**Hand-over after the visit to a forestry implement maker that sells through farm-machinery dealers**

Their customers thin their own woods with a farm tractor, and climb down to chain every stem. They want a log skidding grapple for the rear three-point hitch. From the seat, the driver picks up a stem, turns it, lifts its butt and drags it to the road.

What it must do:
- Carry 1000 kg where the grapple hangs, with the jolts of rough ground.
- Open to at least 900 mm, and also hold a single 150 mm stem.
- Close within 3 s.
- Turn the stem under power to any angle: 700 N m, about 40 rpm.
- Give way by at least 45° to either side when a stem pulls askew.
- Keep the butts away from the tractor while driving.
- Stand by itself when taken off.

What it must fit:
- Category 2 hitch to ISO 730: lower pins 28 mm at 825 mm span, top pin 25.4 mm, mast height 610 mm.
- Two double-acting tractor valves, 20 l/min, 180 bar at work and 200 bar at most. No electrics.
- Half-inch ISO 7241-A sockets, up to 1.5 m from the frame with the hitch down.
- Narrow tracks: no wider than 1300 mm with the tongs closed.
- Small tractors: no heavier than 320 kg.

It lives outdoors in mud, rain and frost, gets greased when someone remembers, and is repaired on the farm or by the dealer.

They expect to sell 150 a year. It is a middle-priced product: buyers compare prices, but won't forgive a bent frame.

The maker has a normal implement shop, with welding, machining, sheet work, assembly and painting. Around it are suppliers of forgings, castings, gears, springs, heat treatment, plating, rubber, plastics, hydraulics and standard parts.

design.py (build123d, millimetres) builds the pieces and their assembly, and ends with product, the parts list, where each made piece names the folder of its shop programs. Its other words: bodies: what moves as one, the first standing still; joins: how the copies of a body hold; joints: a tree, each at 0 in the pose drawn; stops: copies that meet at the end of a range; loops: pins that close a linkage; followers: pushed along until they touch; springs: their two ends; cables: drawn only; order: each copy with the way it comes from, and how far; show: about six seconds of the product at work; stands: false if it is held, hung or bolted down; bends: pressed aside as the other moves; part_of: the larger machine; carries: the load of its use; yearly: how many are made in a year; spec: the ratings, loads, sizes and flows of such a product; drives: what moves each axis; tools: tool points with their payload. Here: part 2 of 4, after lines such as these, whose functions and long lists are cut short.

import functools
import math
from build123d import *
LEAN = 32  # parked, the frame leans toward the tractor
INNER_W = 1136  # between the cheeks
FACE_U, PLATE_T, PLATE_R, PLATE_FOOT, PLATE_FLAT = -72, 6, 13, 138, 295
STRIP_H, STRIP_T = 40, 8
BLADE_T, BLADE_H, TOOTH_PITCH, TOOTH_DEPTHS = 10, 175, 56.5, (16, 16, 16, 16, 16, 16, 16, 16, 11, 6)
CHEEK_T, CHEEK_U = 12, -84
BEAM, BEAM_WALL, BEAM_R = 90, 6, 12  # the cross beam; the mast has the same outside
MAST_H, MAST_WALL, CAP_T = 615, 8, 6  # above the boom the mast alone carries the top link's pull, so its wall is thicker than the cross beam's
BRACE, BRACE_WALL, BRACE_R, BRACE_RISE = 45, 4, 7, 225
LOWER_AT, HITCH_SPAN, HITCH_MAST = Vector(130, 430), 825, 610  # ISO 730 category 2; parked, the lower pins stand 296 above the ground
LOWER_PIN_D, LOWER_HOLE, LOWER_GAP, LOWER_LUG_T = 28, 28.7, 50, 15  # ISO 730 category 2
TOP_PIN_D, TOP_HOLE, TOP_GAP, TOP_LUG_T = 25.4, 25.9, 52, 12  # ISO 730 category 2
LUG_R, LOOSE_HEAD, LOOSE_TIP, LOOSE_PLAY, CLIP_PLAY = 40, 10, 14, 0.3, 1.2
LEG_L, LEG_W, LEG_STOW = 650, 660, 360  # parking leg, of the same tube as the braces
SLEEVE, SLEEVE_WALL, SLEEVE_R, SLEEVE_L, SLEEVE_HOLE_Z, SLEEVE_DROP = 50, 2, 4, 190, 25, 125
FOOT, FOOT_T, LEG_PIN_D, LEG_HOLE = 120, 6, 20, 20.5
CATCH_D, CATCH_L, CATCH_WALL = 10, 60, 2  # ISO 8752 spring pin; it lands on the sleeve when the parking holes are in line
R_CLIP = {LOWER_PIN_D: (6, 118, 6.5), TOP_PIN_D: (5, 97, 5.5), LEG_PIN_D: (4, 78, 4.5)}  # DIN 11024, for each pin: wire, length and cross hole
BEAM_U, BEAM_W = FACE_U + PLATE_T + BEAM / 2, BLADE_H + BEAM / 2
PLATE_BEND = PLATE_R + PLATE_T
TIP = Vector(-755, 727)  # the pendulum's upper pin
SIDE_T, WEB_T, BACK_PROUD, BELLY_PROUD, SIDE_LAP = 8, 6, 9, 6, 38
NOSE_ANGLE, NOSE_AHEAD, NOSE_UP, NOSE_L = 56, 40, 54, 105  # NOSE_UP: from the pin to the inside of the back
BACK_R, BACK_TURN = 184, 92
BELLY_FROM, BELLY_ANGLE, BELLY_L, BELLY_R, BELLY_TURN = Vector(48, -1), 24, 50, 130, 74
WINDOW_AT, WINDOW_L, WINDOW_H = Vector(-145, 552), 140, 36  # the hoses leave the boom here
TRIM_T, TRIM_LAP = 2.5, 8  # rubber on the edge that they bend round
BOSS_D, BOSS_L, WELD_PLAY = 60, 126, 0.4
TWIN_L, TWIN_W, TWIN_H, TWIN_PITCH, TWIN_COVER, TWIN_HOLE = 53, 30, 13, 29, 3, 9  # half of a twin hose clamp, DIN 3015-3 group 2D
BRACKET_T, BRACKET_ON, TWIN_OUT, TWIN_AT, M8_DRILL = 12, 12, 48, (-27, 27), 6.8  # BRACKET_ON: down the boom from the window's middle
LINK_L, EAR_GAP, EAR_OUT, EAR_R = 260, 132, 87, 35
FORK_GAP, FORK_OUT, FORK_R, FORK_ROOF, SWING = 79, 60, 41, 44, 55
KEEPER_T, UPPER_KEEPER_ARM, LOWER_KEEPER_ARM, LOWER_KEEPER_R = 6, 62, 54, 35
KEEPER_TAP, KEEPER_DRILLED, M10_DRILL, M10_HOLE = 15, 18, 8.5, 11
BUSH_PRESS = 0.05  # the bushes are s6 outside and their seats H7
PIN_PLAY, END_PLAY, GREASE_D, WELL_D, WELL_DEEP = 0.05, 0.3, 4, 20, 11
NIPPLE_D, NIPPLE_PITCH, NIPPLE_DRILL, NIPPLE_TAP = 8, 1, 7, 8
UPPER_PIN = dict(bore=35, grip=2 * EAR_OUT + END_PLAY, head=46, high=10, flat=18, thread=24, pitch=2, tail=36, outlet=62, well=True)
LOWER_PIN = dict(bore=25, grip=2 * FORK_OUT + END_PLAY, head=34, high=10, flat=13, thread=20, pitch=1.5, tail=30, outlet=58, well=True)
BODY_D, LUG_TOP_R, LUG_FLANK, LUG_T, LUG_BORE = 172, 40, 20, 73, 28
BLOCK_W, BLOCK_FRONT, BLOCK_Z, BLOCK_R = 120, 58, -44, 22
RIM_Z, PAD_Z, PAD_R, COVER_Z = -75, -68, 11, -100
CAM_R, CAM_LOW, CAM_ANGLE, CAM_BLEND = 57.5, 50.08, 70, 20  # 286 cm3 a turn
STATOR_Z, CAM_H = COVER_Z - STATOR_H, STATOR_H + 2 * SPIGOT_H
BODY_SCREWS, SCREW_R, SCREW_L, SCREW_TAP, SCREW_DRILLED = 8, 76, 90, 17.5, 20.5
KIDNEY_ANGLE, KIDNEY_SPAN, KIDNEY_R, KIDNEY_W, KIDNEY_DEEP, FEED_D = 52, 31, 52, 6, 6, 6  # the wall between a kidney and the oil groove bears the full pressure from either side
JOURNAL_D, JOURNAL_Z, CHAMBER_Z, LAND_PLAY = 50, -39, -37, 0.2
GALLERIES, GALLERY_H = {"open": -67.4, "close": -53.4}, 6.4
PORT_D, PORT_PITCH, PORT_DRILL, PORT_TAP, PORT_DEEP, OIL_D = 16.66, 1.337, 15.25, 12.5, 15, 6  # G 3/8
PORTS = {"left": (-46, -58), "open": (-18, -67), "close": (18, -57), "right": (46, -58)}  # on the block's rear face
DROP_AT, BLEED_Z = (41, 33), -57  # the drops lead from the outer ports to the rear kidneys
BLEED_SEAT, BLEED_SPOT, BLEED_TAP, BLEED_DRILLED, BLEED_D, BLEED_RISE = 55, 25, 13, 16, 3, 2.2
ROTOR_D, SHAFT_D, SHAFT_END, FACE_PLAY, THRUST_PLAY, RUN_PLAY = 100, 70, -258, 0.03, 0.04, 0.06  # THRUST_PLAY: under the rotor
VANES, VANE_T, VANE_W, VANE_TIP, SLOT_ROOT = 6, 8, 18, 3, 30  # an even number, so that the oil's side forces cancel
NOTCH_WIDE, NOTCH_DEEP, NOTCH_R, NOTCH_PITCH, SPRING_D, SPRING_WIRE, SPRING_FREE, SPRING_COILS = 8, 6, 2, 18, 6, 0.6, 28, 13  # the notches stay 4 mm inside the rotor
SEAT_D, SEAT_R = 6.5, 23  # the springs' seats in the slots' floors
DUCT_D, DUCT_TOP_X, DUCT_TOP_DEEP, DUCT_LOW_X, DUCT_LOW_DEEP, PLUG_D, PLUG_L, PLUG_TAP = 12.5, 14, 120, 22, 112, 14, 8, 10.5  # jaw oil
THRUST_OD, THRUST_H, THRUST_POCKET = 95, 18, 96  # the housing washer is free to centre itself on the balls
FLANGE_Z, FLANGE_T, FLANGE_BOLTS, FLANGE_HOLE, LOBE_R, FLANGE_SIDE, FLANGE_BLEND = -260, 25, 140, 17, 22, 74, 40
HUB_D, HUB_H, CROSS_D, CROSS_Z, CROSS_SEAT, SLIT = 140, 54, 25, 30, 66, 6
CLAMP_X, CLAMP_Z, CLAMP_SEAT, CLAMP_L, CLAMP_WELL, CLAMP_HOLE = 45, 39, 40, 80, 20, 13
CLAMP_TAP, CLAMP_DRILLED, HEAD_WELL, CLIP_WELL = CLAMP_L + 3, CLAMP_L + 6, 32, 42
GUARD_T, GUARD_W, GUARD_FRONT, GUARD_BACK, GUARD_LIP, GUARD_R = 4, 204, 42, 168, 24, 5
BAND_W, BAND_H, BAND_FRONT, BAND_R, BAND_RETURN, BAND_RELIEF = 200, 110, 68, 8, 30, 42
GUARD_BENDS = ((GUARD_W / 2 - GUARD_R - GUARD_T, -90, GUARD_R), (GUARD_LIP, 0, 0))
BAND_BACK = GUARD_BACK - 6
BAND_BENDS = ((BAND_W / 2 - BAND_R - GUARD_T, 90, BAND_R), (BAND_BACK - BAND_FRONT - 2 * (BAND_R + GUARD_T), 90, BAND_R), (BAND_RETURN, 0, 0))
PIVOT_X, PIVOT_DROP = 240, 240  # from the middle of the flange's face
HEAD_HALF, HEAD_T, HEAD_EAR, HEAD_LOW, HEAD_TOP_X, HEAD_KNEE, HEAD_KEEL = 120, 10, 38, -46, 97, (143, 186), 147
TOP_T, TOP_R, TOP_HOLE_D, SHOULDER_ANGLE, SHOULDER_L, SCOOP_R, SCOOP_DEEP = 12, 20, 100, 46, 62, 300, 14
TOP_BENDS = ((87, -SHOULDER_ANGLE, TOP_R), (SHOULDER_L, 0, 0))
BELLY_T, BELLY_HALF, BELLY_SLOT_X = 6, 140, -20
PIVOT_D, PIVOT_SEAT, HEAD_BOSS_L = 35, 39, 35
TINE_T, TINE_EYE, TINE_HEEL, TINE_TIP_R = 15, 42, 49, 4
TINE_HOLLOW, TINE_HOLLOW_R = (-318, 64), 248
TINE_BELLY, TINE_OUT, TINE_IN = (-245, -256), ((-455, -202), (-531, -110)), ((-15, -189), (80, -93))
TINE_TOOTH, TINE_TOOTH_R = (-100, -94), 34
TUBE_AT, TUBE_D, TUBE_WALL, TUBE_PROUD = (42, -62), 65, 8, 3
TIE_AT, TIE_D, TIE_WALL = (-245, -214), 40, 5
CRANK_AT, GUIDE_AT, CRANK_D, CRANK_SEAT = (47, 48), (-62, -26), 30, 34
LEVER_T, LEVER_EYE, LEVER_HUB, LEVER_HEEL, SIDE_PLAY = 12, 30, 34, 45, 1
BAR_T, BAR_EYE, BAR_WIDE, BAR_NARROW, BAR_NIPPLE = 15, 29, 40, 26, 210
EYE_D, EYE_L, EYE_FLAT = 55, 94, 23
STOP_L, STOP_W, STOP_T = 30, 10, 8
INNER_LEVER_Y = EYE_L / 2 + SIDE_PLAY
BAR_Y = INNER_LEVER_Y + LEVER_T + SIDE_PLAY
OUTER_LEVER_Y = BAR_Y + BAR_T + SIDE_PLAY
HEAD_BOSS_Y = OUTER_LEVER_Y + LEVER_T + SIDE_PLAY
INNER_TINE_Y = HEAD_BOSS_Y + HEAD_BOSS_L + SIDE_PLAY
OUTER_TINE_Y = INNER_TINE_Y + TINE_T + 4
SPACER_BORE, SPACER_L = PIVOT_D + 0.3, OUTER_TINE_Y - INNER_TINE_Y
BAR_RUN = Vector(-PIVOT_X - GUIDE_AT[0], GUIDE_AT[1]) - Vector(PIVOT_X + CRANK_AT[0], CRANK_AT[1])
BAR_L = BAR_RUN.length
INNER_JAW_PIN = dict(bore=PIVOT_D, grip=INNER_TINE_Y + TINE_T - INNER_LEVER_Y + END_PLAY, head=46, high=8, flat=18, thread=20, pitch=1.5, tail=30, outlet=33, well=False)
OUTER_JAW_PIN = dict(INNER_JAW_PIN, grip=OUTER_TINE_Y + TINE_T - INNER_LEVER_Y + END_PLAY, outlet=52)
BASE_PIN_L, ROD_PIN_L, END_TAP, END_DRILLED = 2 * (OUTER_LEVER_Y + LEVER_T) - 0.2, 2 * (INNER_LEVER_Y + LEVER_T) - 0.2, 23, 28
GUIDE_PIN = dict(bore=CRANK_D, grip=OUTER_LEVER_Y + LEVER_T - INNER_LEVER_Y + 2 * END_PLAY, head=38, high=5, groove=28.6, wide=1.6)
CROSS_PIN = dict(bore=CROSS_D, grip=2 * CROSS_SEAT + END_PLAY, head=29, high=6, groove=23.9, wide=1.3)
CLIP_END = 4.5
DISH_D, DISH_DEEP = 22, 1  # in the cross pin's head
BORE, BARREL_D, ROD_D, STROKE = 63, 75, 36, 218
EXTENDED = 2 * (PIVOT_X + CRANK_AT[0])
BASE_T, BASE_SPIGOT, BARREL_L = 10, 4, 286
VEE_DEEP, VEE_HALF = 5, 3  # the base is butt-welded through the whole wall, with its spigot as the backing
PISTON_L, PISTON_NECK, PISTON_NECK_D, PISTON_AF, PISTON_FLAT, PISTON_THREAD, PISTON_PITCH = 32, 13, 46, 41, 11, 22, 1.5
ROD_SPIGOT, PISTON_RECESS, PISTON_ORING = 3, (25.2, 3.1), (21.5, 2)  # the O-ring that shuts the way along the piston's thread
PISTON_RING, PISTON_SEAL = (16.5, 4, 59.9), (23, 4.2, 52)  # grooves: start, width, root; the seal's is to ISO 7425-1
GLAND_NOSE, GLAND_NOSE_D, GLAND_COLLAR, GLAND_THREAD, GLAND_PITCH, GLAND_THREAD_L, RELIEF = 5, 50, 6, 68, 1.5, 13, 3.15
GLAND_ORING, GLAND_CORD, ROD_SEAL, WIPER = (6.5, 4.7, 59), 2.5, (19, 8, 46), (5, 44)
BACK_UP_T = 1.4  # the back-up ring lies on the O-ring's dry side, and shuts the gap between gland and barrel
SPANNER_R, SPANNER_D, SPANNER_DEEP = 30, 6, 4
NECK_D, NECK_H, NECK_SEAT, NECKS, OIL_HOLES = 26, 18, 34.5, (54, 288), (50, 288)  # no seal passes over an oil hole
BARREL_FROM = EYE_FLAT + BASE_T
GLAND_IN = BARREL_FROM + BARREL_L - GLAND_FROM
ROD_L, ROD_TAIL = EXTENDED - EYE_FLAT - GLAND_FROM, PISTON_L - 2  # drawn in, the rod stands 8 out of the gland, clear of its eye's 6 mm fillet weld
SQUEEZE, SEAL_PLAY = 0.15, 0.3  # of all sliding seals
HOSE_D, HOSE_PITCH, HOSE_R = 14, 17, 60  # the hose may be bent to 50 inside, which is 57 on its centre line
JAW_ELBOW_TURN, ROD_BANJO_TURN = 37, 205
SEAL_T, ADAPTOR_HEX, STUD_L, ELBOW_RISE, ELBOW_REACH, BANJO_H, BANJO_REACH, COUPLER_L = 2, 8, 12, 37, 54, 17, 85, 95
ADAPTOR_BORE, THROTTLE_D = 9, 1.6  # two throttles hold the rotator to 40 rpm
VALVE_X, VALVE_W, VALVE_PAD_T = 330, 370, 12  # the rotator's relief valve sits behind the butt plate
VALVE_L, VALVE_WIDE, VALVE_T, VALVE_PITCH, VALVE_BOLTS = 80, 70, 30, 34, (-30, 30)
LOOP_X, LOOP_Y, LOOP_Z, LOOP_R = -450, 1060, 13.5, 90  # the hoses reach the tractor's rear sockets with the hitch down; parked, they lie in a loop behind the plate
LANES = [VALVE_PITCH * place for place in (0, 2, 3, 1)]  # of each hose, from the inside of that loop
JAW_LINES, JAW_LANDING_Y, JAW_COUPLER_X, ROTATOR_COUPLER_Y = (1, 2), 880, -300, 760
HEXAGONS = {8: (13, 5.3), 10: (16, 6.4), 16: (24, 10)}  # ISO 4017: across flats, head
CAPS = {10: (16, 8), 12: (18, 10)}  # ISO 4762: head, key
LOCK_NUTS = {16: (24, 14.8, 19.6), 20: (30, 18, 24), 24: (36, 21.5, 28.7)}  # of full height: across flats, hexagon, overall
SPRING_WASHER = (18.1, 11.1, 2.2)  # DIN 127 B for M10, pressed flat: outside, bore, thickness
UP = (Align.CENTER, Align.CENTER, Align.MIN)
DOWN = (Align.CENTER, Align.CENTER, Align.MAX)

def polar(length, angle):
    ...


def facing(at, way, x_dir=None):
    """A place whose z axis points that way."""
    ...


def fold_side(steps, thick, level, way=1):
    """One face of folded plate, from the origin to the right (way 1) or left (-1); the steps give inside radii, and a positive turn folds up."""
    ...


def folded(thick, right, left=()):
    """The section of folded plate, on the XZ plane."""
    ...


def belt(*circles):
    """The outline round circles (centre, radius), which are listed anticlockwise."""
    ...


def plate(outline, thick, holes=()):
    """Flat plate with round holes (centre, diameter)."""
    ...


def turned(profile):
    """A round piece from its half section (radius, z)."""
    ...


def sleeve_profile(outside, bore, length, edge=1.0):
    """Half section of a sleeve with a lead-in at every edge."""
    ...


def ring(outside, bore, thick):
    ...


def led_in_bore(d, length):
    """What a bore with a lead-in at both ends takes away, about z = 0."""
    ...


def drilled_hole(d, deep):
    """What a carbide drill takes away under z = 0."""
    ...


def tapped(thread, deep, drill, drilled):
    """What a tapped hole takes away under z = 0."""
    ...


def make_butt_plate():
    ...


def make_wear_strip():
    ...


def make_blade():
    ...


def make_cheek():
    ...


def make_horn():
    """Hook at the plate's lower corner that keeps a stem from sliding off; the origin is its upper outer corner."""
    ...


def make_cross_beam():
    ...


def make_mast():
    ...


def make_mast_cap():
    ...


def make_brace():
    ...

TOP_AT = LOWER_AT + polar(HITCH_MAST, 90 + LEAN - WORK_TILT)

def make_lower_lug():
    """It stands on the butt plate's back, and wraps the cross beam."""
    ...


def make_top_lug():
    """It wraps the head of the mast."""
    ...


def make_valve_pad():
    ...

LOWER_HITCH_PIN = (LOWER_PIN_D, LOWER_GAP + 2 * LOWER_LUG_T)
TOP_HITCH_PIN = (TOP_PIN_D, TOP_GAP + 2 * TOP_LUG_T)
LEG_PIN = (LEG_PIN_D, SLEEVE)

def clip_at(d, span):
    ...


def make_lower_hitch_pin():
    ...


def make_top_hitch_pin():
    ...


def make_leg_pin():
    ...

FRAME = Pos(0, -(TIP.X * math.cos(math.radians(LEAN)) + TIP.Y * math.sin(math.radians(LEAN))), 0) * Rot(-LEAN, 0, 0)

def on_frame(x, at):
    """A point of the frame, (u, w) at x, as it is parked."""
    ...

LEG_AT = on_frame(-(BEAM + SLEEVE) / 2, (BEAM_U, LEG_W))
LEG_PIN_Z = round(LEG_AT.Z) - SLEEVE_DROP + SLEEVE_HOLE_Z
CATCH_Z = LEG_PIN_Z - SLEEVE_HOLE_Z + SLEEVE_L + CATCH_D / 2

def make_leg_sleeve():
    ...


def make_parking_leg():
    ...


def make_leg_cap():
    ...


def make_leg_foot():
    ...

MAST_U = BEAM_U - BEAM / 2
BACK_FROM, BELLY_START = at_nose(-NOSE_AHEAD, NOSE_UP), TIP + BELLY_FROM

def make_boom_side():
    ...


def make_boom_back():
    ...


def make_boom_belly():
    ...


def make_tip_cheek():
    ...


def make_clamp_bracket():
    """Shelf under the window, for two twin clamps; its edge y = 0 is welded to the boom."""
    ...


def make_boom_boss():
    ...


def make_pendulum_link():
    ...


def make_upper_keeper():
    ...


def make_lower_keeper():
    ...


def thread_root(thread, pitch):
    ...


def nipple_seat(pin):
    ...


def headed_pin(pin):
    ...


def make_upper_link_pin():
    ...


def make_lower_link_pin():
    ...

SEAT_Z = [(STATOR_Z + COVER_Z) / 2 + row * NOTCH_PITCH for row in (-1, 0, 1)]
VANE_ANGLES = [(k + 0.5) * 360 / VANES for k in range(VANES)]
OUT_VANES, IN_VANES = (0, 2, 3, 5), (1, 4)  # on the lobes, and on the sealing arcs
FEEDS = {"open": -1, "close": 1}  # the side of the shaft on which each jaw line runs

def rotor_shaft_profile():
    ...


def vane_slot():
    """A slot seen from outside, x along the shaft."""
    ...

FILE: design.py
def make_rotor_shaft():
    with BuildPart() as shaft:
        add(turned(rotor_shaft_profile()))
        for angle in VANE_ANGLES:
            way = polar(1, angle)
            extrude(facing(way * SLOT_ROOT, way, (0, 0, 1)) * vane_slot(), amount=ROTOR_D / 2, dir=way, mode=Mode.SUBTRACT)
            with Locations([facing(way * SEAT_R + Vector(0, 0, z), way) for z in SEAT_Z]):
                Cylinder(SEAT_D / 2, SLOT_ROOT - SEAT_R, align=UP, mode=Mode.SUBTRACT)
        for name, side in FEEDS.items():  # each line is plugged on top, and fed from its gallery
            with Locations(facing((side * DUCT_LOW_X, 0, SHAFT_END), (0, 0, -1))):
                add(tapped(PORT_D, PORT_TAP, PORT_DRILL, PORT_DEEP), mode=Mode.SUBTRACT)
                add(drilled_hole(DUCT_D, DUCT_LOW_DEEP), mode=Mode.SUBTRACT)
            with Locations((side * DUCT_TOP_X, 0, JOURNAL_Z)):
                add(drilled_hole(DUCT_D, DUCT_TOP_DEEP), mode=Mode.SUBTRACT)
                Cylinder(PLUG_D / 2, PLUG_TAP, align=DOWN, mode=Mode.SUBTRACT)
            with Locations(facing((side * DUCT_TOP_X, 0, GALLERIES[name]), (side, 0, 0))):
                Cylinder(FEED_D / 2, JOURNAL_D, align=UP, mode=Mode.SUBTRACT)
        with Locations(facing((0, 0, FLANGE_Z + CROSS_Z), (0, 1, 0))):
            Hole(CROSS_D / 2)
    return shaft.part


def vane_outline():
    """x outward from the vane's foot, y along the shaft; a notch for each spring."""
    with BuildSketch() as outline:
        Rectangle(VANE_W, CAM_H - 2 * FACE_PLAY, align=(Align.MIN, Align.CENTER))
        with GridLocations(0, NOTCH_PITCH, 1, 3):
            RectangleRounded(2 * NOTCH_DEEP, NOTCH_WIDE, NOTCH_R, mode=Mode.SUBTRACT)
    return outline.sketch


def make_vane():
    with BuildPart() as vane:
        extrude(vane_outline(), amount=VANE_T / 2, both=True)
        fillet(vane.edges().filter_by(Axis.Y).group_by(Axis.X)[-1], VANE_TIP)
    return vane.part


def vane_foot(k):
    """How far vane k stands from the axis."""
    return math.sqrt(((CAM_LOW if k in IN_VANES else CAM_R) - VANE_TIP) ** 2 - (VANE_T / 2 - VANE_TIP) ** 2) + VANE_TIP - VANE_W - 0.02


def spring_length(k):
    return vane_foot(k) + NOTCH_DEEP - SEAT_R - 0.3


def make_vane_spring():
    return ring(SPRING_D, SPRING_D - 2 * SPRING_WIRE, spring_length(0))


def make_pressed_vane_spring():
    """The same spring, under a vane that the cam has pushed in."""
    return ring(SPRING_D, SPRING_D - 2 * SPRING_WIRE, spring_length(1))


FLANGE_SPOTS = [(x * FLANGE_BOLTS / 2, y * FLANGE_BOLTS / 2) for x, y in ((1, 1), (-1, 1), (-1, -1), (1, -1))]


def flange_outline():
    with BuildSketch() as outline:
        Rectangle(2 * FLANGE_SIDE, 2 * FLANGE_SIDE)
        with Locations(FLANGE_SPOTS):
            Circle(LOBE_R)
        fillet([v for v in outline.vertices() if abs(max(abs(v.X), abs(v.Y)) - FLANGE_SIDE) < 0.01], FLANGE_BLEND)
    return outline.sketch


def make_flange():
    with BuildPart() as flange:
        add(plate(flange_outline(), FLANGE_T, [(p, FLANGE_HOLE) for p in FLANGE_SPOTS]))
        Cylinder(HUB_D / 2, HUB_H, align=UP)
        Hole(SHAFT_D / 2)
        chamfer(flange.edges().group_by(Axis.Z)[-1], 1)
        Box(HUB_D, SLIT, HUB_H, align=(Align.MIN, Align.CENTER, Align.MIN), mode=Mode.SUBTRACT)  # the clamp screw draws this slit
        for way, seat in ((-1, HEAD_WELL), (1, CLIP_WELL)):
            with Locations(facing((0, way * CROSS_SEAT, CROSS_Z), (0, way, 0))):
                Cylinder(seat / 2, FLANGE_SIDE, align=UP, mode=Mode.SUBTRACT)
        with Locations(facing((0, 0, CROSS_Z), (0, 1, 0))):
            Hole(CROSS_D / 2)
        with Locations(facing((CLAMP_X, -CLAMP_SEAT, CLAMP_Z), (0, -1, 0))):
            Cylinder(CLAMP_WELL / 2, HUB_D, align=UP, mode=Mode.SUBTRACT)
            Cylinder(CLAMP_HOLE / 2, CLAMP_SEAT, align=DOWN, mode=Mode.SUBTRACT)
            add(tapped(12, CLAMP_TAP, 10.2, CLAMP_DRILLED), mode=Mode.SUBTRACT)
    return flange.part


def clip_pin_profile(bore, grip, head, high, groove, wide):
    r, end = (bore - PIN_PLAY) / 2, -grip - wide - CLIP_END
    return [(0, end), (r - 0.7, end), (r, end + 1.5), (r, -grip - wide), (groove / 2, -grip - wide), (groove / 2, -grip), (r, -grip), (r, 0), (head / 2, 0), (head / 2, high - 1), (head / 2 - 1, high), (0, high)]


def make_cross_pin():
    with BuildPart() as pin:
        add(turned(clip_pin_profile(**CROSS_PIN)))
        with Locations((0, 0, CROSS_PIN["high"])):
            Cylinder(DISH_D / 2, DISH_DEEP, align=DOWN, mode=Mode.SUBTRACT)
    return pin.part


def guard_cut_out():
    """Room for the port block and the elbows."""
    with BuildSketch() as room:
        with Locations((0, BAND_BACK - GUARD_T - 6)):
            Rectangle(BLOCK_W + 6, 2 * GUARD_BACK, align=(Align.CENTER, Align.MAX))
        with Locations((0, -GUARD_FRONT)):
            Rectangle(GUARD_W, GUARD_BACK, align=(Align.CENTER, Align.MAX))
        fillet([v for v in room.vertices() if abs(v.X) < BLOCK_W / 2 + 4], 10)
    return room.sketch


def make_guard_base():
    with BuildPart() as base:
        extrude(Pos(0, -GUARD_FRONT, 0) * folded(GUARD_T, GUARD_BENDS, GUARD_BENDS), amount=GUARD_FRONT + GUARD_BACK, dir=(0, 1, 0))
        extrude(guard_cut_out(), amount=GUARD_T, dir=(0, 0, 1), mode=Mode.SUBTRACT)
        with Locations((-SCREW_R, 0), (SCREW_R, 0)):
            Hole(M10_HOLE / 2)
    return base.part


def make_guard_band():
    with BuildPart() as band:
        extrude(folded(GUARD_T, BAND_BENDS, BAND_BENDS), amount=BAND_H, dir=(0, 1, 0))
        with Locations((0, 0, BAND_BACK - BAND_FRONT - BAND_R - GUARD_T - 6)):  # open under the returns, for a spanner
            Box(2 * BAND_W, 2 * BAND_RELIEF, BAND_W, align=UP, mode=Mode.SUBTRACT)
    return band.part


# ---------------------------------------------------------------- tongs

def make_head_face():
    """The origin lies midway between the jaw pivots."""
    top = PIVOT_DROP - TOP_T / 2
    with BuildSketch() as outline:
        with BuildLine():
            for side in (-1, 1):
                ear = [Vector(side * (PIVOT_X + p.X), p.Y) for p in (polar(HEAD_EAR, a) for a in (38, -25, -85))]
                Polyline((0, top), (side * HEAD_TOP_X, top), (side * HEAD_KNEE[0], HEAD_KNEE[1]), ear[0])
                ThreePointArc(*ear)
                Polyline(ear[2], (side * HEAD_KEEL, HEAD_LOW), (0, HEAD_LOW))
        make_face()
        fillet([v for v in outline.vertices() if abs(abs(v.X) - HEAD_TOP_X) < 0.01], TOP_R + TOP_T / 2)
    return plate(outline.sketch, HEAD_T, [((side * PIVOT_X, 0), BOSS_D + WELD_PLAY) for side in (-1, 1)])


def make_head_top():
    edge = fold_side(TOP_BENDS, TOP_T, 0)[1] + polar(SCOOP_R - SCOOP_DEEP, -SHOULDER_ANGLE)
    normal = polar(1, 90 - SHOULDER_ANGLE)
    with BuildPart() as top:
        extrude(folded(TOP_T, TOP_BENDS, TOP_BENDS), amount=HEAD_HALF - HEAD_T, both=True)
        with Locations([facing((side * edge.X, 0, edge.Y), (side * normal.X, 0, normal.Y)) for side in (-1, 1)]):
            Cylinder(SCOOP_R, 3 * TOP_T, mode=Mode.SUBTRACT)
        Hole(TOP_HOLE_D / 2)
        with Locations(FLANGE_SPOTS):
            Hole(FLANGE_HOLE / 2)
    return top.part


def make_belly_plate():
    with BuildPart() as part:
        with BuildSketch():
            Rectangle(2 * BELLY_HALF, 2 * (HEAD_HALF - HEAD_T))
            with Locations([(BELLY_SLOT_X, side * (BAR_Y + BAR_T / 2)) for side in (-1, 1)]):  # the guide bars dip through
                SlotOverall(2 * BELLY_HALF, BAR_T + 6, align=(Align.MAX, Align.CENTER), mode=Mode.SUBTRACT)
        extrude(amount=BELLY_T)
    return part.part


def make_head_boss():
    return turned(sleeve_profile(BOSS_D, PIVOT_SEAT, HEAD_BOSS_L))


def tine_outline(tooth):
    hollow = Vector(TINE_HOLLOW)
    touch = math.degrees(math.atan2(hollow.Y, hollow.X) - math.acos((TINE_EYE + TINE_HOLLOW_R) / hollow.length))
    heel = math.degrees(math.atan2(TUBE_AT[1], TUBE_AT[0]) + math.acos((TINE_EYE - TINE_HEEL) / Vector(TUBE_AT).length))
    root, point = hollow - polar(TINE_HOLLOW_R, touch), hollow + polar(TINE_HOLLOW_R, 222)
    foot = Vector(TUBE_AT) + polar(TINE_HEEL, -36)
    with BuildSketch() as outline:
        with BuildLine():
            for way, (middle, end) in ((-1, TINE_OUT), (1, (TINE_IN[0], foot))):
                back = TangentArc(TINE_BELLY, middle, tangent=(way, 0))
                TangentArc(middle, end, tangent=back % 1)
            Line(TINE_OUT[1], point)
            ThreePointArc(point, hollow + polar(TINE_HOLLOW_R, 270), root)
            Line(root, polar(TINE_EYE, touch))
            CenterArc((0, 0), TINE_EYE, heel, touch - heel)
            Line(polar(TINE_EYE, heel), Vector(TUBE_AT) + polar(TINE_HEEL, heel))
            CenterArc(TUBE_AT, TINE_HEEL, -36, heel + 36)
        make_face()
        fillet(outline.vertices().sort_by(Axis.X)[:2], TINE_TIP_R)
        if tooth:
            with Locations(TINE_TOOTH):
                Circle(TINE_TOOTH_R)
            fillet([v for v in outline.vertices() if abs((Vector(v) - Vector(TINE_TOOTH)).length - TINE_TOOTH_R) < 0.01], 40)
    return outline.sketch


JAW_HOLES = [((0, 0), PIVOT_D), (TUBE_AT, TUBE_D + WELD_PLAY)]
HUB, HEEL, CRANK, GUIDE = ((0, 0), LEVER_HUB), (TUBE_AT, LEVER_HEEL), (CRANK_AT, LEVER_EYE), (GUIDE_AT, LEVER_EYE)


def make_outer_tine():
    return plate(tine_outline(False), TINE_T, JAW_HOLES)


def make_inner_tine():
    return plate(tine_outline(True), TINE_T, JAW_HOLES)


def make_crank_lever():
    return plate(belt(HUB, HEEL, CRANK), LEVER_T, [*JAW_HOLES, (CRANK_AT, CRANK_D)])


def make_rocker_lever():
    return plate(belt(GUIDE, HEEL, CRANK), LEVER_T, [*JAW_HOLES, (CRANK_AT, CRANK_D), (GUIDE_AT, CRANK_D)])


def make_guide_lever():
    return plate(belt(GUIDE, HEEL, HUB), LEVER_T, [*JAW_HOLES, (GUIDE_AT, CRANK_D)])


def make_outer_jaw_tube():
    return ring(TUBE_D, TUBE_D - 2 * TUBE_WALL, 2 * (OUTER_TINE_Y + TINE_T + TUBE_PROUD))


def make_inner_jaw_tube():
    return ring(TUBE_D, TUBE_D - 2 * TUBE_WALL, 2 * (INNER_TINE_Y + TINE_T + TUBE_PROUD))


def make_tie_tube():
    return ring(TIE_D, TIE_D - 2 * TIE_WALL, 2 * INNER_TINE_Y)


def make_tine_spacer():
    return turned(sleeve_profile(BOSS_D, SPACER_BORE, SPACER_L))


def make_pin_stop():
    with BuildPart() as part:
        with BuildSketch():
            RectangleRounded(STOP_L, STOP_W, 2)
        extrude(amount=STOP_T)
    return part.part


BAR_NIPPLES = ((Vector(0, 0), BAR_NIPPLE), (Vector(BAR_L, 0), 0))


def guide_bar_outline():
    with BuildSketch() as outline:
        Polygon((0, -BAR_WIDE / 2), (BAR_L, -BAR_NARROW / 2), (BAR_L, BAR_NARROW / 2), (0, BAR_WIDE / 2), align=None)
        with Locations((0, 0), (BAR_L, 0)):
            Circle(BAR_EYE)
        fillet([v for v in outline.vertices() if 1 < v.X < BAR_L and abs(v.Y) > 1], 20)
    return outline.sketch


def make_guide_bar():
    with BuildPart() as bar:
        extrude(guide_bar_outline(), amount=BAR_T, dir=(0, 0, 1))
        with Locations((0, 0, BAR_T / 2), (BAR_L, 0, BAR_T / 2)):
            add(led_in_bore(CRANK_SEAT, BAR_T), mode=Mode.SUBTRACT)
        with Locations([facing(eye + polar(BAR_EYE, angle) + Vector(0, 0, BAR_T / 2), polar(1, angle)) for eye, angle in BAR_NIPPLES]):
            add(tapped(NIPPLE_D, NIPPLE_TAP, NIPPLE_DRILL, BAR_EYE), mode=Mode.SUBTRACT)
    return bar.part


def make_outer_jaw_pin():
    return headed_pin(OUTER_JAW_PIN)


def make_inner_jaw_pin():
    return headed_pin(INNER_JAW_PIN)


def make_guide_pin():
    return turned(clip_pin_profile(**GUIDE_PIN))


def eye_pin_profile(length):
    r, half = (CRANK_D - PIN_PLAY) / 2, length / 2
    return [(0, -half), (r - 0.7, -half), (r, 1.5 - half), (r, half - 1.5), (r - 0.7, half), (0, half)]


def eye_pin(length):
    with BuildPart() as pin:
        add(turned(eye_pin_profile(length)))
        with Locations([facing((0, 0, way * length / 2), (0, 0, way)) for way in (-1, 1)]):
            add(tapped(16, END_TAP, 14, END_DRILLED), mode=Mode.SUBTRACT)
    return pin.part


def make_base_eye_pin():
    return eye_pin(BASE_PIN_L)


def make_rod_eye_pin():
    return eye_pin(ROD_PIN_L)


# ---------------------------------------------------------------- cylinder

def eye_profile():
    return [(r, z - EYE_L / 2) for r, z in sleeve_profile(EYE_D, CRANK_SEAT, EYE_L)]


def make_cylinder_eye():
    """The flat faces -y and is welded to base or rod; the nipple points along +x."""
    with BuildPart() as eye:
        add(turned(eye_profile()))
        split(bisect_by=Plane.XZ.offset(EYE_FLAT), keep=Keep.BOTTOM)
        with Locations(facing((EYE_D / 2, 0, 0), (1, 0, 0))):
            add(tapped(NIPPLE_D, NIPPLE_TAP, NIPPLE_DRILL, EYE_D / 2), mode=Mode.SUBTRACT)
    return eye.part


def cylinder_base_profile():
    r, spigot = BARREL_D / 2, BORE / 2 - 0.1
    return [(0, 0), (r - 3, 0), (r, 3), (r, BASE_T - VEE_HALF), (r - VEE_DEEP, BASE_T), (spigot, BASE_T), (spigot, BASE_T + BASE_SPIGOT - 1), (spigot - 1, BASE_T + BASE_SPIGOT), (0, BASE_T + BASE_SPIGOT)]


def make_cylinder_base():
    return turned(cylinder_base_profile())


def barrel_profile():
    r, bore, thread, foot = BARREL_D / 2, BORE / 2, GLAND_THREAD / 2, BARREL_L - GLAND_THREAD_L - 1
    return [(bore, 0), (r - VEE_DEEP, 0), (r, VEE_HALF), (r, BARREL_L), (thread, BARREL_L), (thread, foot), (thread + 0.2, foot), (thread + 0.2, foot - RELIEF), (bore + 1, foot - RELIEF), (bore, foot - 5.5)]


def make_barrel():
    with BuildPart() as barrel:
        add(turned(barrel_profile()))
        with Locations([facing((NECK_SEAT, 0, s - BARREL_FROM), (1, 0, 0)) for s in NECKS]):
            Cylinder(NECK_D / 2 + 0.1, NECK_H, align=UP, mode=Mode.SUBTRACT)
        with Locations([facing((NECK_SEAT, 0, s - BARREL_FROM), (1, 0, 0)) for s in OIL_HOLES]):
            Cylinder(OIL_D / 2, NECK_H, align=DOWN, mode=Mode.SUBTRACT)
    return barrel.part


def make_port_neck():
    with BuildPart() as neck:
        Cylinder(NECK_D / 2, NECK_H, align=UP)
        Hole(PORT_D / 2)
    return neck.part


def piston_rod_profile():
    r, thread, root = (ROD_D - PIN_PLAY) / 2, PISTON_THREAD / 2, thread_root(PISTON_THREAD, PISTON_PITCH)
    return [(0, -ROD_TAIL), (root, -ROD_TAIL), (thread, 0.7 * PISTON_PITCH - ROD_TAIL), (thread, -ROD_SPIGOT - RELIEF), (root, -ROD_SPIGOT - RELIEF), (root, -ROD_SPIGOT), (thread, -ROD_SPIGOT),
            (thread, 0), (r - 1.5, 0), (r, 4), (r, ROD_L - 2), (r - 2, ROD_L), (0, ROD_L)]


def make_piston_rod():
    return turned(piston_rod_profile())


def grooved(radius, *grooves):
    return [p for start, wide, root in grooves for p in ((radius, start), (root / 2, start), (root / 2, start + wide), (radius, start + wide))]


def piston_profile():
    r, neck, recess, floor = BORE / 2 - 0.1, PISTON_NECK_D / 2, PISTON_RECESS[0] / 2, PISTON_L - PISTON_RECESS[1]
    return [(PISTON_THREAD / 2, 0), (neck - 1, 0), (neck, 1), (neck, PISTON_NECK), (r - 1, PISTON_NECK), (r, PISTON_NECK + 1), *grooved(r, PISTON_RING, PISTON_SEAL),
            (r, PISTON_L - 1), (r - 1, PISTON_L), (recess + 0.3, PISTON_L), (recess, PISTON_L - 0.6), (recess, floor), (PISTON_THREAD / 2, floor)]


def make_piston():
    with BuildPart() as piston:
        add(turned(piston_profile()))
        with Locations([(side * (PISTON_AF + 10) / 2, 0, 0) for side in (-1, 1)]):  # spanner flats
            Box(10, PISTON_NECK_D, PISTON_FLAT, align=UP, mode=Mode.SUBTRACT)
    return piston.part


def gland_profile():
    r, thread, root, end = BORE / 2 - 0.05, GLAND_THREAD / 2, thread_root(GLAND_THREAD, GLAND_PITCH), GLAND_IN + GLAND_COLLAR
    guide, first = ROD_D / 2 + 0.02, GLAND_IN - GLAND_THREAD_L
    return [(guide, 0), (GLAND_NOSE_D / 2, 0), (GLAND_NOSE_D / 2, GLAND_NOSE), (r - 0.5, GLAND_NOSE), (r, GLAND_NOSE + 0.5), *grooved(r, GLAND_ORING), (r, first), (root, first), (thread, first + 0.7 * GLAND_PITCH),
            (thread, GLAND_IN - RELIEF), (root, GLAND_IN - RELIEF), (root, GLAND_IN), (BARREL_D / 2, GLAND_IN), (BARREL_D / 2, end - 1), (BARREL_D / 2 - 1, end),
            (WIPER[1] / 2, end), (WIPER[1] / 2, end - WIPER[0]), (guide, end - WIPER[0]), *grooved(guide, ROD_SEAL)[::-1]]


def make_gland():
    with BuildPart() as gland:
        add(turned(gland_profile()))
        with Locations([(0, side * SPANNER_R, GLAND_IN + GLAND_COLLAR) for side in (-1, 1)]):  # for a pin spanner
            Cylinder(SPANNER_D / 2, SPANNER_DEEP, align=DOWN, mode=Mode.SUBTRACT)
    return gland.part


# ---------------------------------------------------------------- bought parts

def hexagon(across, high, bore=0, bevel=True):
    with BuildPart() as part:
        with BuildSketch():
            RegularPolygon(across / 2, 6, major_radius=False)
        extrude(amount=high)
        if bevel:
            r, drop = across / 2, 0.06 * across
            add(turned([(0, 0), (r, 0), (1.16 * r, drop), (1.16 * r, high - drop), (r, high), (0, high)]), mode=Mode.INTERSECT)
        if bore:
            Hole(bore / 2)
    return part.part


def shank(d, length):
    return turned([(0, 0), (d / 2, 0), (d / 2, 0.6 - length), (d / 2 - 0.6, -length), (0, -length)])


def hex_bolt(d, length):
    with BuildPart() as bolt:
        add(hexagon(*HEXAGONS[d]))
        add(shank(d, length))
    return bolt.part


def cap_screw(d, length):
    head, key = CAPS[d]
    with BuildPart() as screw:
        add(turned([(0, 0), (head / 2, 0), (head / 2, 0.9 * d), (head / 2 - 0.1 * d, d), (0, d)]))
        add(shank(d, length))
        with Locations((0, 0, d / 2)):
            add(hexagon(key, d, bevel=False), mode=Mode.SUBTRACT)
    return screw.part


def lock_nut(d):
    across, high, overall = LOCK_NUTS[d]
    with BuildPart() as nut:
        add(hexagon(across, high, d))
        add(turned([(d / 2, high), (0.47 * across, high), (0.47 * across, overall - 2), (0.4 * across, overall), (d / 2, overall)]))
    return nut.part


def make_spring_washer():
    with BuildPart() as washer:
        add(ring(*SPRING_WASHER))
        with Locations(Location((SPRING_WASHER[0] / 2, 0, SPRING_WASHER[2] / 2), (30, 0, 0))):  # the slanting split
            Box(SPRING_WASHER[0] / 2, 0.5, 4 * SPRING_WASHER[2], mode=Mode.SUBTRACT)
    return washer.part


def bush(bore, outside, length):
    with BuildPart() as part:
        add(turned(sleeve_profile(outside + BUSH_PRESS, bore, length, 0.4)))
        with Locations(facing((0, 0, length / 2), (1, 0, 0))):  # grease hole
            Cylinder(GREASE_D / 2, outside, align=UP, mode=Mode.SUBTRACT)
    return part.part


def o_ring(bore, cord):
    with BuildPart() as part:
        Torus((bore + cord) / 2, cord / 2)
    return part.part


def u_cup(bore, outside, high):
    """Its lips open toward +z, and stand as far out as they are moulded."""
    r, w = bore / 2, (outside - bore) / 2
    half = ((0.43, 0), (0.5 + SQUEEZE / 2, 0.82), (0.42, 1), (0.22, 1))
    return turned([(r + w / 2 + x * w, z * high) for x, z in (*half, (0, 0.55), *((-x, z) for x, z in reversed(half)))])


def make_v_ring():
    """V-70A, stretched onto the shaft; it stands on the flange's hub, and its lip presses on the bottom cover."""
    r, tight = SHAFT_D / 2, SHAFT_D / 2 - 0.8
    return turned([(tight, 0), (r + 4, 0), (r + 5, 4.6), (r + 2, 5), (r + 5.6, 7.9), (r + 5, 9.3), (tight, 6.8)])


def squeezed_ring(root, runs_on, high):
    """A seal that lies on its groove's root, and is moulded deeper than the room that it has."""
    ends = sorted((root, runs_on + SQUEEZE * (runs_on - root)))
    return turned(sleeve_profile(ends[1], ends[0], high, 0.3 * high))


def circlip(groove, thick, wide, lug):
    """DIN 471, sprung into its groove."""
    inner, gap, across = groove / 2, 4.2, 4.1
    with BuildPart() as clip:
        with BuildSketch() as flat:
            with Locations((0, 0.2 * wide)):
                Circle(inner + 0.8 * wide)
            with Locations((-across, -0.6 * inner), (across, -0.6 * inner)):
                Rectangle(4, inner + lug, align=(Align.CENTER, Align.MAX))
            Circle(inner + lug, mode=Mode.INTERSECT)
            Circle(inner, mode=Mode.SUBTRACT)
            Rectangle(gap, inner + 2 * lug, align=(Align.CENTER, Align.MAX), mode=Mode.SUBTRACT)
            fillet(flat.vertices(), 0.15 * wide)
            with Locations([(side * across, -math.sqrt((inner + lug - 2) ** 2 - across**2)) for side in (-1, 1)]):  # for the pliers
                Circle(1, mode=Mode.SUBTRACT)
        extrude(amount=thick)
    return clip.part


def make_guide_ring():
    with BuildPart() as part:
        add(ring(BORE - 0.04, PISTON_RING[2], PISTON_RING[1] - 0.2))
        Box(BORE, 2, BORE, align=(Align.MIN, Align.CENTER, Align.CENTER), mode=Mode.SUBTRACT)
    return part.part


def make_back_up_ring():
    with BuildPart() as part:
        add(ring(BORE, GLAND_ORING[2], BACK_UP_T))
        with Locations(Location((BORE / 2, 0, BACK_UP_T / 2), (60, 0, 0))):  # the scarf cut, by which it opens to go over the gland
            Box(BORE / 4, 0.2, 6 * BACK_UP_T, mode=Mode.SUBTRACT)
    return part.part


def thrust_washer(bore):
    ball, pitch = 9.5, (SHAFT_D + THRUST_OD) / 4
    with BuildPart() as washer:
        add(ring(THRUST_OD, bore, (THRUST_H - 0.55 * ball) / 2))
        with Locations((0, 0, THRUST_H / 2 + 0.17)):
            Torus(pitch, 0.52 * ball, mode=Mode.SUBTRACT)
    return washer.part


def make_thrust_balls():
    ball, pitch = 9.5, (SHAFT_D + THRUST_OD) / 4
    with BuildPart() as balls:
        Cylinder(pitch + 0.58 * ball, 0.35 * ball)
        Hole(pitch - 0.58 * ball)
        with PolarLocations(pitch, 24):
            Sphere(ball / 2)
    return balls.part


def make_grease_nipple():
    with BuildPart() as nipple:
        add(shank(8, 5.5))
        with BuildSketch():
            RegularPolygon(4.5, 6, major_radius=False, rotation=30)
        extrude(amount=3)
        add(turned([(0, 3), (3, 3), (2.45, 4.4), (2.45, 5.8), (3.25, 6.8), (3.25, 7.9), (1.6, 10.5), (0, 10.5)]))
        with Locations((0, 0, 10.5)):
            Cylinder(1, 1, mode=Mode.SUBTRACT)
            with Locations((0, 0, -0.9)):
                Sphere(0.9)  # the ball that closes it
        with Locations((0, 0, -5.5)):
            Cylinder(1.25, 8.5, align=UP, mode=Mode.SUBTRACT)
    return nipple.part


def make_nipple_cap():
    return turned([(3.25, 3), (6.5, 3), (6.5, 5), (5.5, 5), (5.5, 11.5), (4, 13), (0, 13), (0, 11), (3.25, 11), (3.25, 6.8), (2.9, 6.3), (2.9, 4.4)])


def make_head_cap():
    return turned([(7.96, 0), (12, 0), (12, 11), (11, 12), (7.5, 12), (7.5, 10), (7.96, 10)])


def make_taper_plug():
    with BuildPart() as plug:
        add(shank(PLUG_D, PLUG_L))
        with Locations((0, 0, -5)):
            add(hexagon(7, 5, bevel=False), mode=Mode.SUBTRACT)
    return plug.part


def r_clip(pin):
    """Sprung onto a pin that runs along z; its straight leg lies on the x axis."""
    thick, length, _ = R_CLIP[pin]
    grip, loop, bend, y = (pin + thick) / 2 + 0.02, 2.4 * thick, 2 * thick, 3.2 * thick
    x = math.sqrt((grip + bend) ** 2 - y**2)
    back = -x - math.sqrt((bend + loop) ** 2 - (y - loop) ** 2)
    f, g, tip = loop / (loop + bend), grip / (grip + bend), length + back - loop - thick / 2
    with BuildPart() as clip:
        with BuildLine() as wire:
            last = Line((tip, 0), (back, 0))
            for end in ((back - f * (x + back), loop + f * (y - loop)), (-g * x, g * y), (g * x, g * y), (x + 0.77 * bend, y - 0.64 * bend)):
                last = TangentArc(last @ 1, end, tangent=last % 1)
        with BuildSketch(Plane((tip, 0, 0), z_dir=(-1, 0, 0))):
            Circle(thick / 2)
        sweep(path=wire.line)
    return clip.part


def adaptor(bore):
    with BuildPart() as part:
        add(hexagon(22, ADAPTOR_HEX))
        add(shank(PORT_D, STUD_L))
        with Locations(facing((0, 0, ADAPTOR_HEX), (0, 0, -1))):
            add(shank(PORT_D, STUD_L))
        Hole(bore / 2)
    return part.part


def make_relief_valve():
    """Both lines run straight through it along x; between them lie two cartridges, one for each way."""
    with BuildPart() as valve:
        Box(VALVE_L, VALVE_WIDE, VALVE_T, align=UP)
        for side in (-1, 1):
            with Locations(facing((side * VALVE_PITCH / 3, side * VALVE_WIDE / 2, VALVE_T / 2), (0, side, 0))):
                add(hexagon(22, 8))
                add(turned([(0, 8), (9, 8), (9, 20), (7, 22), (0, 22)]))
            with Locations([facing((way * VALVE_L / 2, side * VALVE_PITCH / 2, VALVE_T / 2), (way, 0, 0)) for way in (-1, 1)]):
                add(tapped(PORT_D, PORT_TAP, ADAPTOR_BORE, VALVE_L / 2), mode=Mode.SUBTRACT)
        with Locations([(x, 0) for x in VALVE_BOLTS]):
            Hole(TWIN_HOLE / 2)
    return valve.part

def make_edge_trim():
    """U-section with a steel core that grips the plate, bent round the end of the window; the plate lies from z = 0 up."""
    edge = WINDOW_H / 2
    with BuildPart() as trim:
        with BuildSketch(Plane.XZ):
            with Locations((edge - TRIM_T, SIDE_T / 2)):
                RectangleRounded(TRIM_T + TRIM_LAP, SIDE_T + 2 * TRIM_T, 0.8 * TRIM_T, align=(Align.MIN, Align.CENTER))
            with Locations((edge, SIDE_T / 2)):
                Rectangle(2 * TRIM_LAP, SIDE_T - 2 * SEAL_PLAY, align=(Align.MIN, Align.CENTER), mode=Mode.SUBTRACT)
        revolve(axis=Axis.Z, revolution_arc=180)
    return trim.part


def make_spring_pin():
    """ISO 8752, sprung into its hole."""
    with BuildPart() as pin:
        with Locations((0, 0, -CATCH_L / 2)):
            Cylinder(CATCH_D / 2, CATCH_L)
            chamfer(pin.edges().filter_by(GeomType.CIRCLE), 2.2, 0.5 * CATCH_WALL)
            Cylinder(CATCH_D / 2 - CATCH_WALL, CATCH_L, mode=Mode.SUBTRACT)
        with Locations((0, -CATCH_D / 2, -CATCH_L / 2)):
            Box(1.2, CATCH_D, CATCH_L, mode=Mode.SUBTRACT)
    return pin.part


def ferrule(length):
    """Crimped sleeve of a hose end, from z = 0; the hose leaves at its top."""
    return turned([(3.5, 0), (8.5, 0), (9.5, 1), (9.5, 0.4 * length), (9, 0.45 * length), (9, 0.55 * length), (9.5, 0.6 * length), (9.5, length - 1), (8.5, length), (3.5, length)])


def make_hose_elbow():
    bend = 16
    with BuildPart() as elbow:
        add(hexagon(22, 17, 7))
        Cylinder(PORT_D / 2, STUD_L - 2, align=UP, mode=Mode.SUBTRACT)
        with BuildLine(Plane.XZ) as path:
            FilletPolyline((0, 17), (0, ELBOW_RISE), (ELBOW_REACH - 30, ELBOW_RISE), radius=bend)
        with BuildSketch(Plane.XY.offset(17)):
            Circle(5.5)
            Circle(3.5, mode=Mode.SUBTRACT)
        sweep(path=path.line)
        with Locations(facing((ELBOW_REACH - 30, 0, ELBOW_RISE), (1, 0, 0))):
            add(ferrule(30))
    return elbow.part


def make_banjo():
    with BuildPart() as banjo:
        add(turned(sleeve_profile(NECK_D, PORT_D + 0.2, BANJO_H, 0.5)))
        with Locations(facing((0, 0, BANJO_H / 2), (1, 0, 0), (0, 0, 1)) * Pos(0, 0, 10)):
            add(ring(11, 7, BANJO_REACH - 40))
        with Locations(facing((20, 0, BANJO_H / 2), (1, 0, 0), (0, 1, 0))):
            add(hexagon(17, 18, 7))
        with Locations(facing((BANJO_REACH - 30, 0, BANJO_H / 2), (1, 0, 0))):
            add(ferrule(30))
        with Locations(facing((0, 0, BANJO_H / 2), (1, 0, 0))):
            Cylinder(3.5, BANJO_REACH, align=UP, mode=Mode.SUBTRACT)
    return banjo.part


def make_banjo_bolt():
    length = BANJO_H + 2 * SEAL_T + STUD_L
    with BuildPart() as bolt:
        add(hexagon(22, 8))
        add(shank(PORT_D, length))
        with Locations((0, 0, -4)):
            Cylinder(4.5, length, align=DOWN, mode=Mode.SUBTRACT)
        with Locations(facing((0, 0, -SEAL_T - BANJO_H / 2), (1, 0, 0))):
            Hole(3.5)
    return bolt.part


def make_coupler():
    """Plug to ISO 7241-A, 1/2 inch; the hose leaves at z = 0."""
    with BuildPart() as plug:
        with Locations(facing((0, 0, 36), (0, 0, -1))):
            add(ferrule(36))
        with Locations((0, 0, 36)):
            add(hexagon(27, 28, 7))
        add(turned([(3.5, 64), (10, 64), (10, 73), (11.85, 75), (11.85, 78), (10.25, 80), (10.25, COUPLER_L - 0.5), (9.75, COUPLER_L), (3.5, COUPLER_L)]))
    return plug.part


def make_clamp_half():
    with BuildPart() as half:
        Box(TWIN_L, TWIN_W, TWIN_H, align=UP)
        Hole(TWIN_HOLE / 2)
        with Locations([facing((side * TWIN_PITCH / 2, 0, TWIN_H), (0, 1, 0)) for side in (-1, 1)]):
            Hole(HOSE_D / 2)
    return half.part


def make_clamp_cover():
    with BuildPart() as cover:
        Box(TWIN_L - 1, TWIN_W, TWIN_COVER, align=UP)
        Hole(TWIN_HOLE / 2)
    return cover.part


def make_dust_cap():
    return turned([(9.9, COUPLER_L - 14), (13, COUPLER_L - 14), (13, COUPLER_L + 2), (0, COUPLER_L + 2), (0, COUPLER_L), (9.9, COUPLER_L)])


# ---------------------------------------------------------------- where the pieces stand

X, Y, Z = Vector(1, 0, 0), Vector(0, 1, 0), Vector(0, 0, 1)
U, W = Y.rotate(Axis.X, -LEAN), Z.rotate(Axis.X, -LEAN)
SIDES = (-1, 1)
TIP_Z = on_frame(0, TIP).Z
LUG_Z = TIP_Z - LINK_L
JAW_Z = LUG_Z + FLANGE_Z - PIVOT_DROP
ROTATOR = Pos(0, 0, LUG_Z)
FLANGE = ROTATOR * Pos(0, 0, FLANGE_Z)
BASE_PIN_AT, ROD_PIN_AT = (Vector(side * EXTENDED / 2, 0, JAW_Z + CRANK_AT[1]) for side in (1, -1))
GUIDE_PIN_AT = BASE_PIN_AT + Vector(BAR_RUN.X, 0, BAR_RUN.Y)
BAR_WAY = (GUIDE_PIN_AT - BASE_PIN_AT).normalized()
CYLINDER = facing(BASE_PIN_AT, -X, Z)
LOWER_LUG_X = (HITCH_SPAN / 2 - LOWER_LUG_T, HITCH_SPAN / 2 + LOWER_GAP)
ROTOR_MID = LUG_Z + (STATOR_Z + COVER_Z) / 2
VANE_WAYS = [polar(1, angle) for angle in VANE_ANGLES]


def across(x, at=(0, 0)):
    """A plate that stands along the frame at x."""
    return FRAME * Pos(x, *tuple(at)[:2]) * Plane.YZ.location


def across_pair(x, thick, at=(0, 0)):
    return [across(-x - thick, at), across(x, at)]


def web_place(start, heading):
    return FRAME * facing((0, start.X, start.Y), (0, *tuple(polar(1, heading + 90))[:2]), (0, *tuple(polar(1, heading))[:2]))


def jaw_pair(side, y, thick):
    """The front and the rear one of a jaw's plates, y from the middle."""
    return [facing((side * PIVOT_X, middle + side * thick / 2, JAW_Z), -side * Y, side * X) for middle in (-y - thick / 2, y + thick / 2)]


def outward(at, y):
    """Front and rear of a pin's axis, y from the middle, facing out."""
    return [facing(at + side * y * Y, side * Y, -side * X) for side in SIDES]


def along(place, z, flip=False):
    return place * Pos(0, 0, z) * Rot(180 * flip, 0, 0)


LOOSE_PINS = [*((FRAME * facing((side * (LOWER_LUG_X[1] + LOWER_LUG_T + LOOSE_PLAY), LOWER_AT.X, LOWER_AT.Y), side * X, Z), LOWER_HITCH_PIN) for side in SIDES),
              (FRAME * facing((TOP_GAP / 2 + TOP_LUG_T + LOOSE_PLAY, TOP_AT.X, TOP_AT.Y), X, Z), TOP_HITCH_PIN), (facing((LEG_AT.X, LEG_AT.Y - SLEEVE / 2 - LOOSE_PLAY, LEG_PIN_Z), -Y, Z), LEG_PIN)]
CLIPS = [along(place, -clip_at(*pin)) * Rot(0, 0, 180) for place, pin in LOOSE_PINS]
UPPER_PIN_PLACE = facing((EAR_OUT, 0, TIP_Z), X, -Y)
LOWER_PIN_PLACE = facing((0, -FORK_OUT, LUG_Z), -Y, X)
M10_SEATS = [UPPER_PIN_PLACE * Pos(0, UPPER_KEEPER_ARM, KEEPER_T), *(ROTATOR * Pos(side * SCREW_R, 0, PAD_Z + GUARD_T) for side in SIDES)]
BLEED_PLACE = ROTATOR * facing((0, -BLEED_SEAT, BLEED_Z), -Y)
CROSS_PLACE = FLANGE * facing((0, -CROSS_SEAT, CROSS_Z), -Y, X)
JAW_PINS = [(place, pin) for side, y, pin in ((1, OUTER_TINE_Y, OUTER_JAW_PIN), (-1, INNER_TINE_Y, INNER_JAW_PIN)) for place in outward(Vector(side * PIVOT_X, 0, JAW_Z), y + TINE_T)]
GUIDE_PINS = [along(place, 0, True) for place in outward(GUIDE_PIN_AT, INNER_LEVER_Y)]
EYE_PIN_ENDS = [*outward(BASE_PIN_AT, OUTER_LEVER_Y + LEVER_T), *outward(ROD_PIN_AT, INNER_LEVER_Y + LEVER_T)]
BARS = [facing(BASE_PIN_AT + y * Y, -Y, BAR_WAY) for y in (-BAR_Y, BAR_Y + BAR_T)]
EYES = [facing(BASE_PIN_AT, Y, Z), facing(ROD_PIN_AT, -Y, Z)]
NIPPLES = [*(along(place, nipple_seat(pin)) for place, pin in JAW_PINS),
           *(bar * facing(eye + polar(BAR_EYE, angle) + Z * BAR_T / 2, polar(1, angle)) for bar in BARS for eye, angle in BAR_NIPPLES),
           *(eye * facing((EYE_D / 2, 0, 0), X) for eye in EYES),
           along(UPPER_PIN_PLACE, nipple_seat(UPPER_PIN)), along(LOWER_PIN_PLACE, nipple_seat(LOWER_PIN))]
CAPPED = 10  # the link pins' nipples lie sunk, and need no cap
PORT_PLACES = [*(ROTATOR * facing((x, BODY_D / 2, z), Y, Z) for x, z in PORTS.values()),
               *(ROTATOR * facing((side * DUCT_LOW_X, 0, SHAFT_END), -Z, polar(-side, -JAW_ELBOW_TURN)) for side in SIDES)]
VALVE_PAD = FRAME * facing((VALVE_X, FACE_U + PLATE_T, VALVE_W), Y, Z)
VALVE = along(VALVE_PAD, VALVE_PAD_T)
VALVE_PORTS = [VALVE * facing((way * VALVE_L / 2, side * VALVE_PITCH / 2, VALVE_T / 2), way * X, Z) for way in (1, -1) for side in SIDES]  # above to the rotator, below from the tractor
ELBOWS = [along(place, SEAL_T + ADAPTOR_HEX + 2) for place in (*PORT_PLACES, *VALVE_PORTS)]
NECK_PLACES = [CYLINDER * facing((NECK_SEAT, 0, s), X, Z) * Rot(0, 0, turn) for s, turn in zip(NECKS, (0, ROD_BANJO_TURN))]
BANJOS = [along(place, NECK_H + SEAL_T) for place in NECK_PLACES]
BOOM_WAY = NOSE_ANGLE - BACK_TURN
BRACKET = web_place(WINDOW_AT + polar(BRACKET_ON, BOOM_WAY) + polar(WINDOW_H / 2 + BRACKET_T, BOOM_WAY - 90), BOOM_WAY) * Pos(0, -BEAM / 2 - SIDE_T, 0) * Rot(0, 0, 180)
TWINS = [BRACKET * Pos(x, TWIN_OUT, BRACKET_T) for x in TWIN_AT]
COUPLERS = [facing((JAW_COUPLER_X, LOOP_Y + lane, LOOP_Z), -X, Y) if k in JAW_LINES else facing((LOOP_X - lane, ROTATOR_COUPLER_Y, LOOP_Z), -Y, X) for k, lane in enumerate(LANES)]  # they lie behind the plate


def spring_places(vanes):
    return [facing(VANE_WAYS[k] * SEAT_R + Z * (LUG_Z + z), VANE_WAYS[k]) for k in vanes for z in SEAT_Z]


def copies(places, piece):
    return [place * piece for place in places]


if __name__ == "__main__":
    assembly = Compound(children=[
        FRAME * facing((0, FACE_U, PLATE_FOOT + PLATE_BEND), Y, Z) * make_butt_plate(),  # Butt plate-1
        across(0, (FACE_U - STRIP_T / 2, PLATE_FOOT + STRIP_H / 2)) * make_wear_strip(),  # Wear strip-1
        FRAME * Plane.XZ.location * make_blade(),  # Blade-1
        *copies(across_pair(INNER_W / 2, CHEEK_T), make_cheek()),  # Cheek
        *copies([FRAME * facing((side * (INNER_W / 2 + CHEEK_T), u, PLATE_FOOT), -side * Y, side * X) for side, u in zip(SIDES, (CHEEK_U, FACE_U))], make_horn()),  # Horn
        across(-INNER_W / 2, (BEAM_U, BEAM_W)) * make_cross_beam(),  # Cross beam-1
        FRAME * Pos(0, BEAM_U, BLADE_H + BEAM) * make_mast(),  # Mast-1
        FRAME * Pos(0, BEAM_U, BLADE_H + BEAM + MAST_H) * make_mast_cap(),  # Mast cap-1
        *copies([FRAME * facing((side * (BEAM / 2 + BRACE_RISE), MAST_U + SIDE_LAP + BRACE / 2 + 1, BLADE_H + BEAM), (-side, 0, 1), (side, 0, 1)) for side in SIDES], make_brace()),  # Brace
        *copies([place for x in LOWER_LUG_X for place in across_pair(x, LOWER_LUG_T, LOWER_AT)], make_lower_lug()),  # Lower lug
        *copies(across_pair(TOP_GAP / 2, TOP_LUG_T, TOP_AT), make_top_lug()),  # Top lug
        *copies([place for place, _ in LOOSE_PINS[:2]], make_lower_hitch_pin()),  # Lower hitch pin
        LOOSE_PINS[2][0] * make_top_hitch_pin(),  # Top hitch pin-1
        LOOSE_PINS[3][0] * make_leg_pin(),  # Leg pin-1
        *copies(CLIPS[:2], r_clip(LOWER_PIN_D)),  # Lower R-clip
        CLIPS[2] * r_clip(TOP_PIN_D),  # Top R-clip-1
        CLIPS[3] * r_clip(LEG_PIN_D),  # Leg R-clip-1
        Pos(LEG_AT.X, LEG_AT.Y, LEG_PIN_Z - SLEEVE_HOLE_Z) * make_leg_sleeve(),  # Leg sleeve-1
        Pos(LEG_AT.X, LEG_AT.Y, FOOT_T) * make_parking_leg(),  # Parking leg-1
        Pos(LEG_AT.X, LEG_AT.Y, 0) * make_leg_foot(),  # Leg foot-1
        Pos(LEG_AT.X, LEG_AT.Y, FOOT_T + LEG_L) * make_leg_cap(),  # Leg cap-1
        facing((LEG_AT.X, LEG_AT.Y - CATCH_L / 2, CATCH_Z), -Y, -X) * make_spring_pin(),  # Leg catch pin-1
        *copies(across_pair(BEAM / 2, SIDE_T), make_boom_side()),  # Boom side
        web_place(BACK_FROM, NOSE_ANGLE) * make_boom_back(),  # Boom back-1
        web_place(BELLY_START, BELLY_ANGLE) * make_boom_belly(),  # Boom belly-1
        *copies([place * Rot(0, 0, NOSE_ANGLE) for place in across_pair(BEAM / 2 - SIDE_T, SIDE_T, TIP)], make_tip_cheek()),  # Tip cheek
        across(-BOSS_L / 2, TIP) * make_boom_boss(),  # Boom boss-1
        BRACKET * make_clamp_bracket(),  # Clamp bracket-1
        *copies([half for place in TWINS for half in (place, along(place, 2 * TWIN_H, True))], make_clamp_half()),  # Hose clamp half
        *copies([along(place, 2 * TWIN_H) for place in TWINS], make_clamp_cover()),  # Hose clamp cover
        across(BEAM / 2, WINDOW_AT - polar((WINDOW_L - WINDOW_H) / 2, BOOM_WAY)) * Rot(0, 0, BOOM_WAY + 90) * make_edge_trim(),  # Edge trim-1
        VALVE_PAD * make_valve_pad(),  # Valve pad-1
        VALVE * make_relief_valve(),  # Relief valve-1
        *copies([*(along(place, 2 * TWIN_H + TWIN_COVER) for place in TWINS), *(VALVE * Pos(x, 0, VALVE_T) for x in VALVE_BOLTS)], hex_bolt(8, 40)),  # Bolt M8
        *copies([*across_pair(BOSS_L / 2 - HEAD_BOSS_L, HEAD_BOSS_L, TIP), *(p for side in (1, -1) for p in jaw_pair(side, HEAD_BOSS_Y, HEAD_BOSS_L))], bush(PIVOT_D, PIVOT_SEAT, HEAD_BOSS_L)),  # Pivot bush
        ROTATOR * make_pendulum_link(),  # Pendulum link-1
        UPPER_PIN_PLACE * make_upper_link_pin(),  # Upper link pin-1
        UPPER_PIN_PLACE * make_upper_keeper(),  # Upper keeper-1
        along(UPPER_PIN_PLACE, -UPPER_PIN["grip"], True) * ring(44, 25, 4),  # Washer M24-1
        along(UPPER_PIN_PLACE, -UPPER_PIN["grip"] - 4, True) * lock_nut(24),  # Lock nut M24-1
        LOWER_PIN_PLACE * make_lower_link_pin(),  # Lower link pin-1
        LOWER_PIN_PLACE * make_lower_keeper(),  # Lower keeper-1
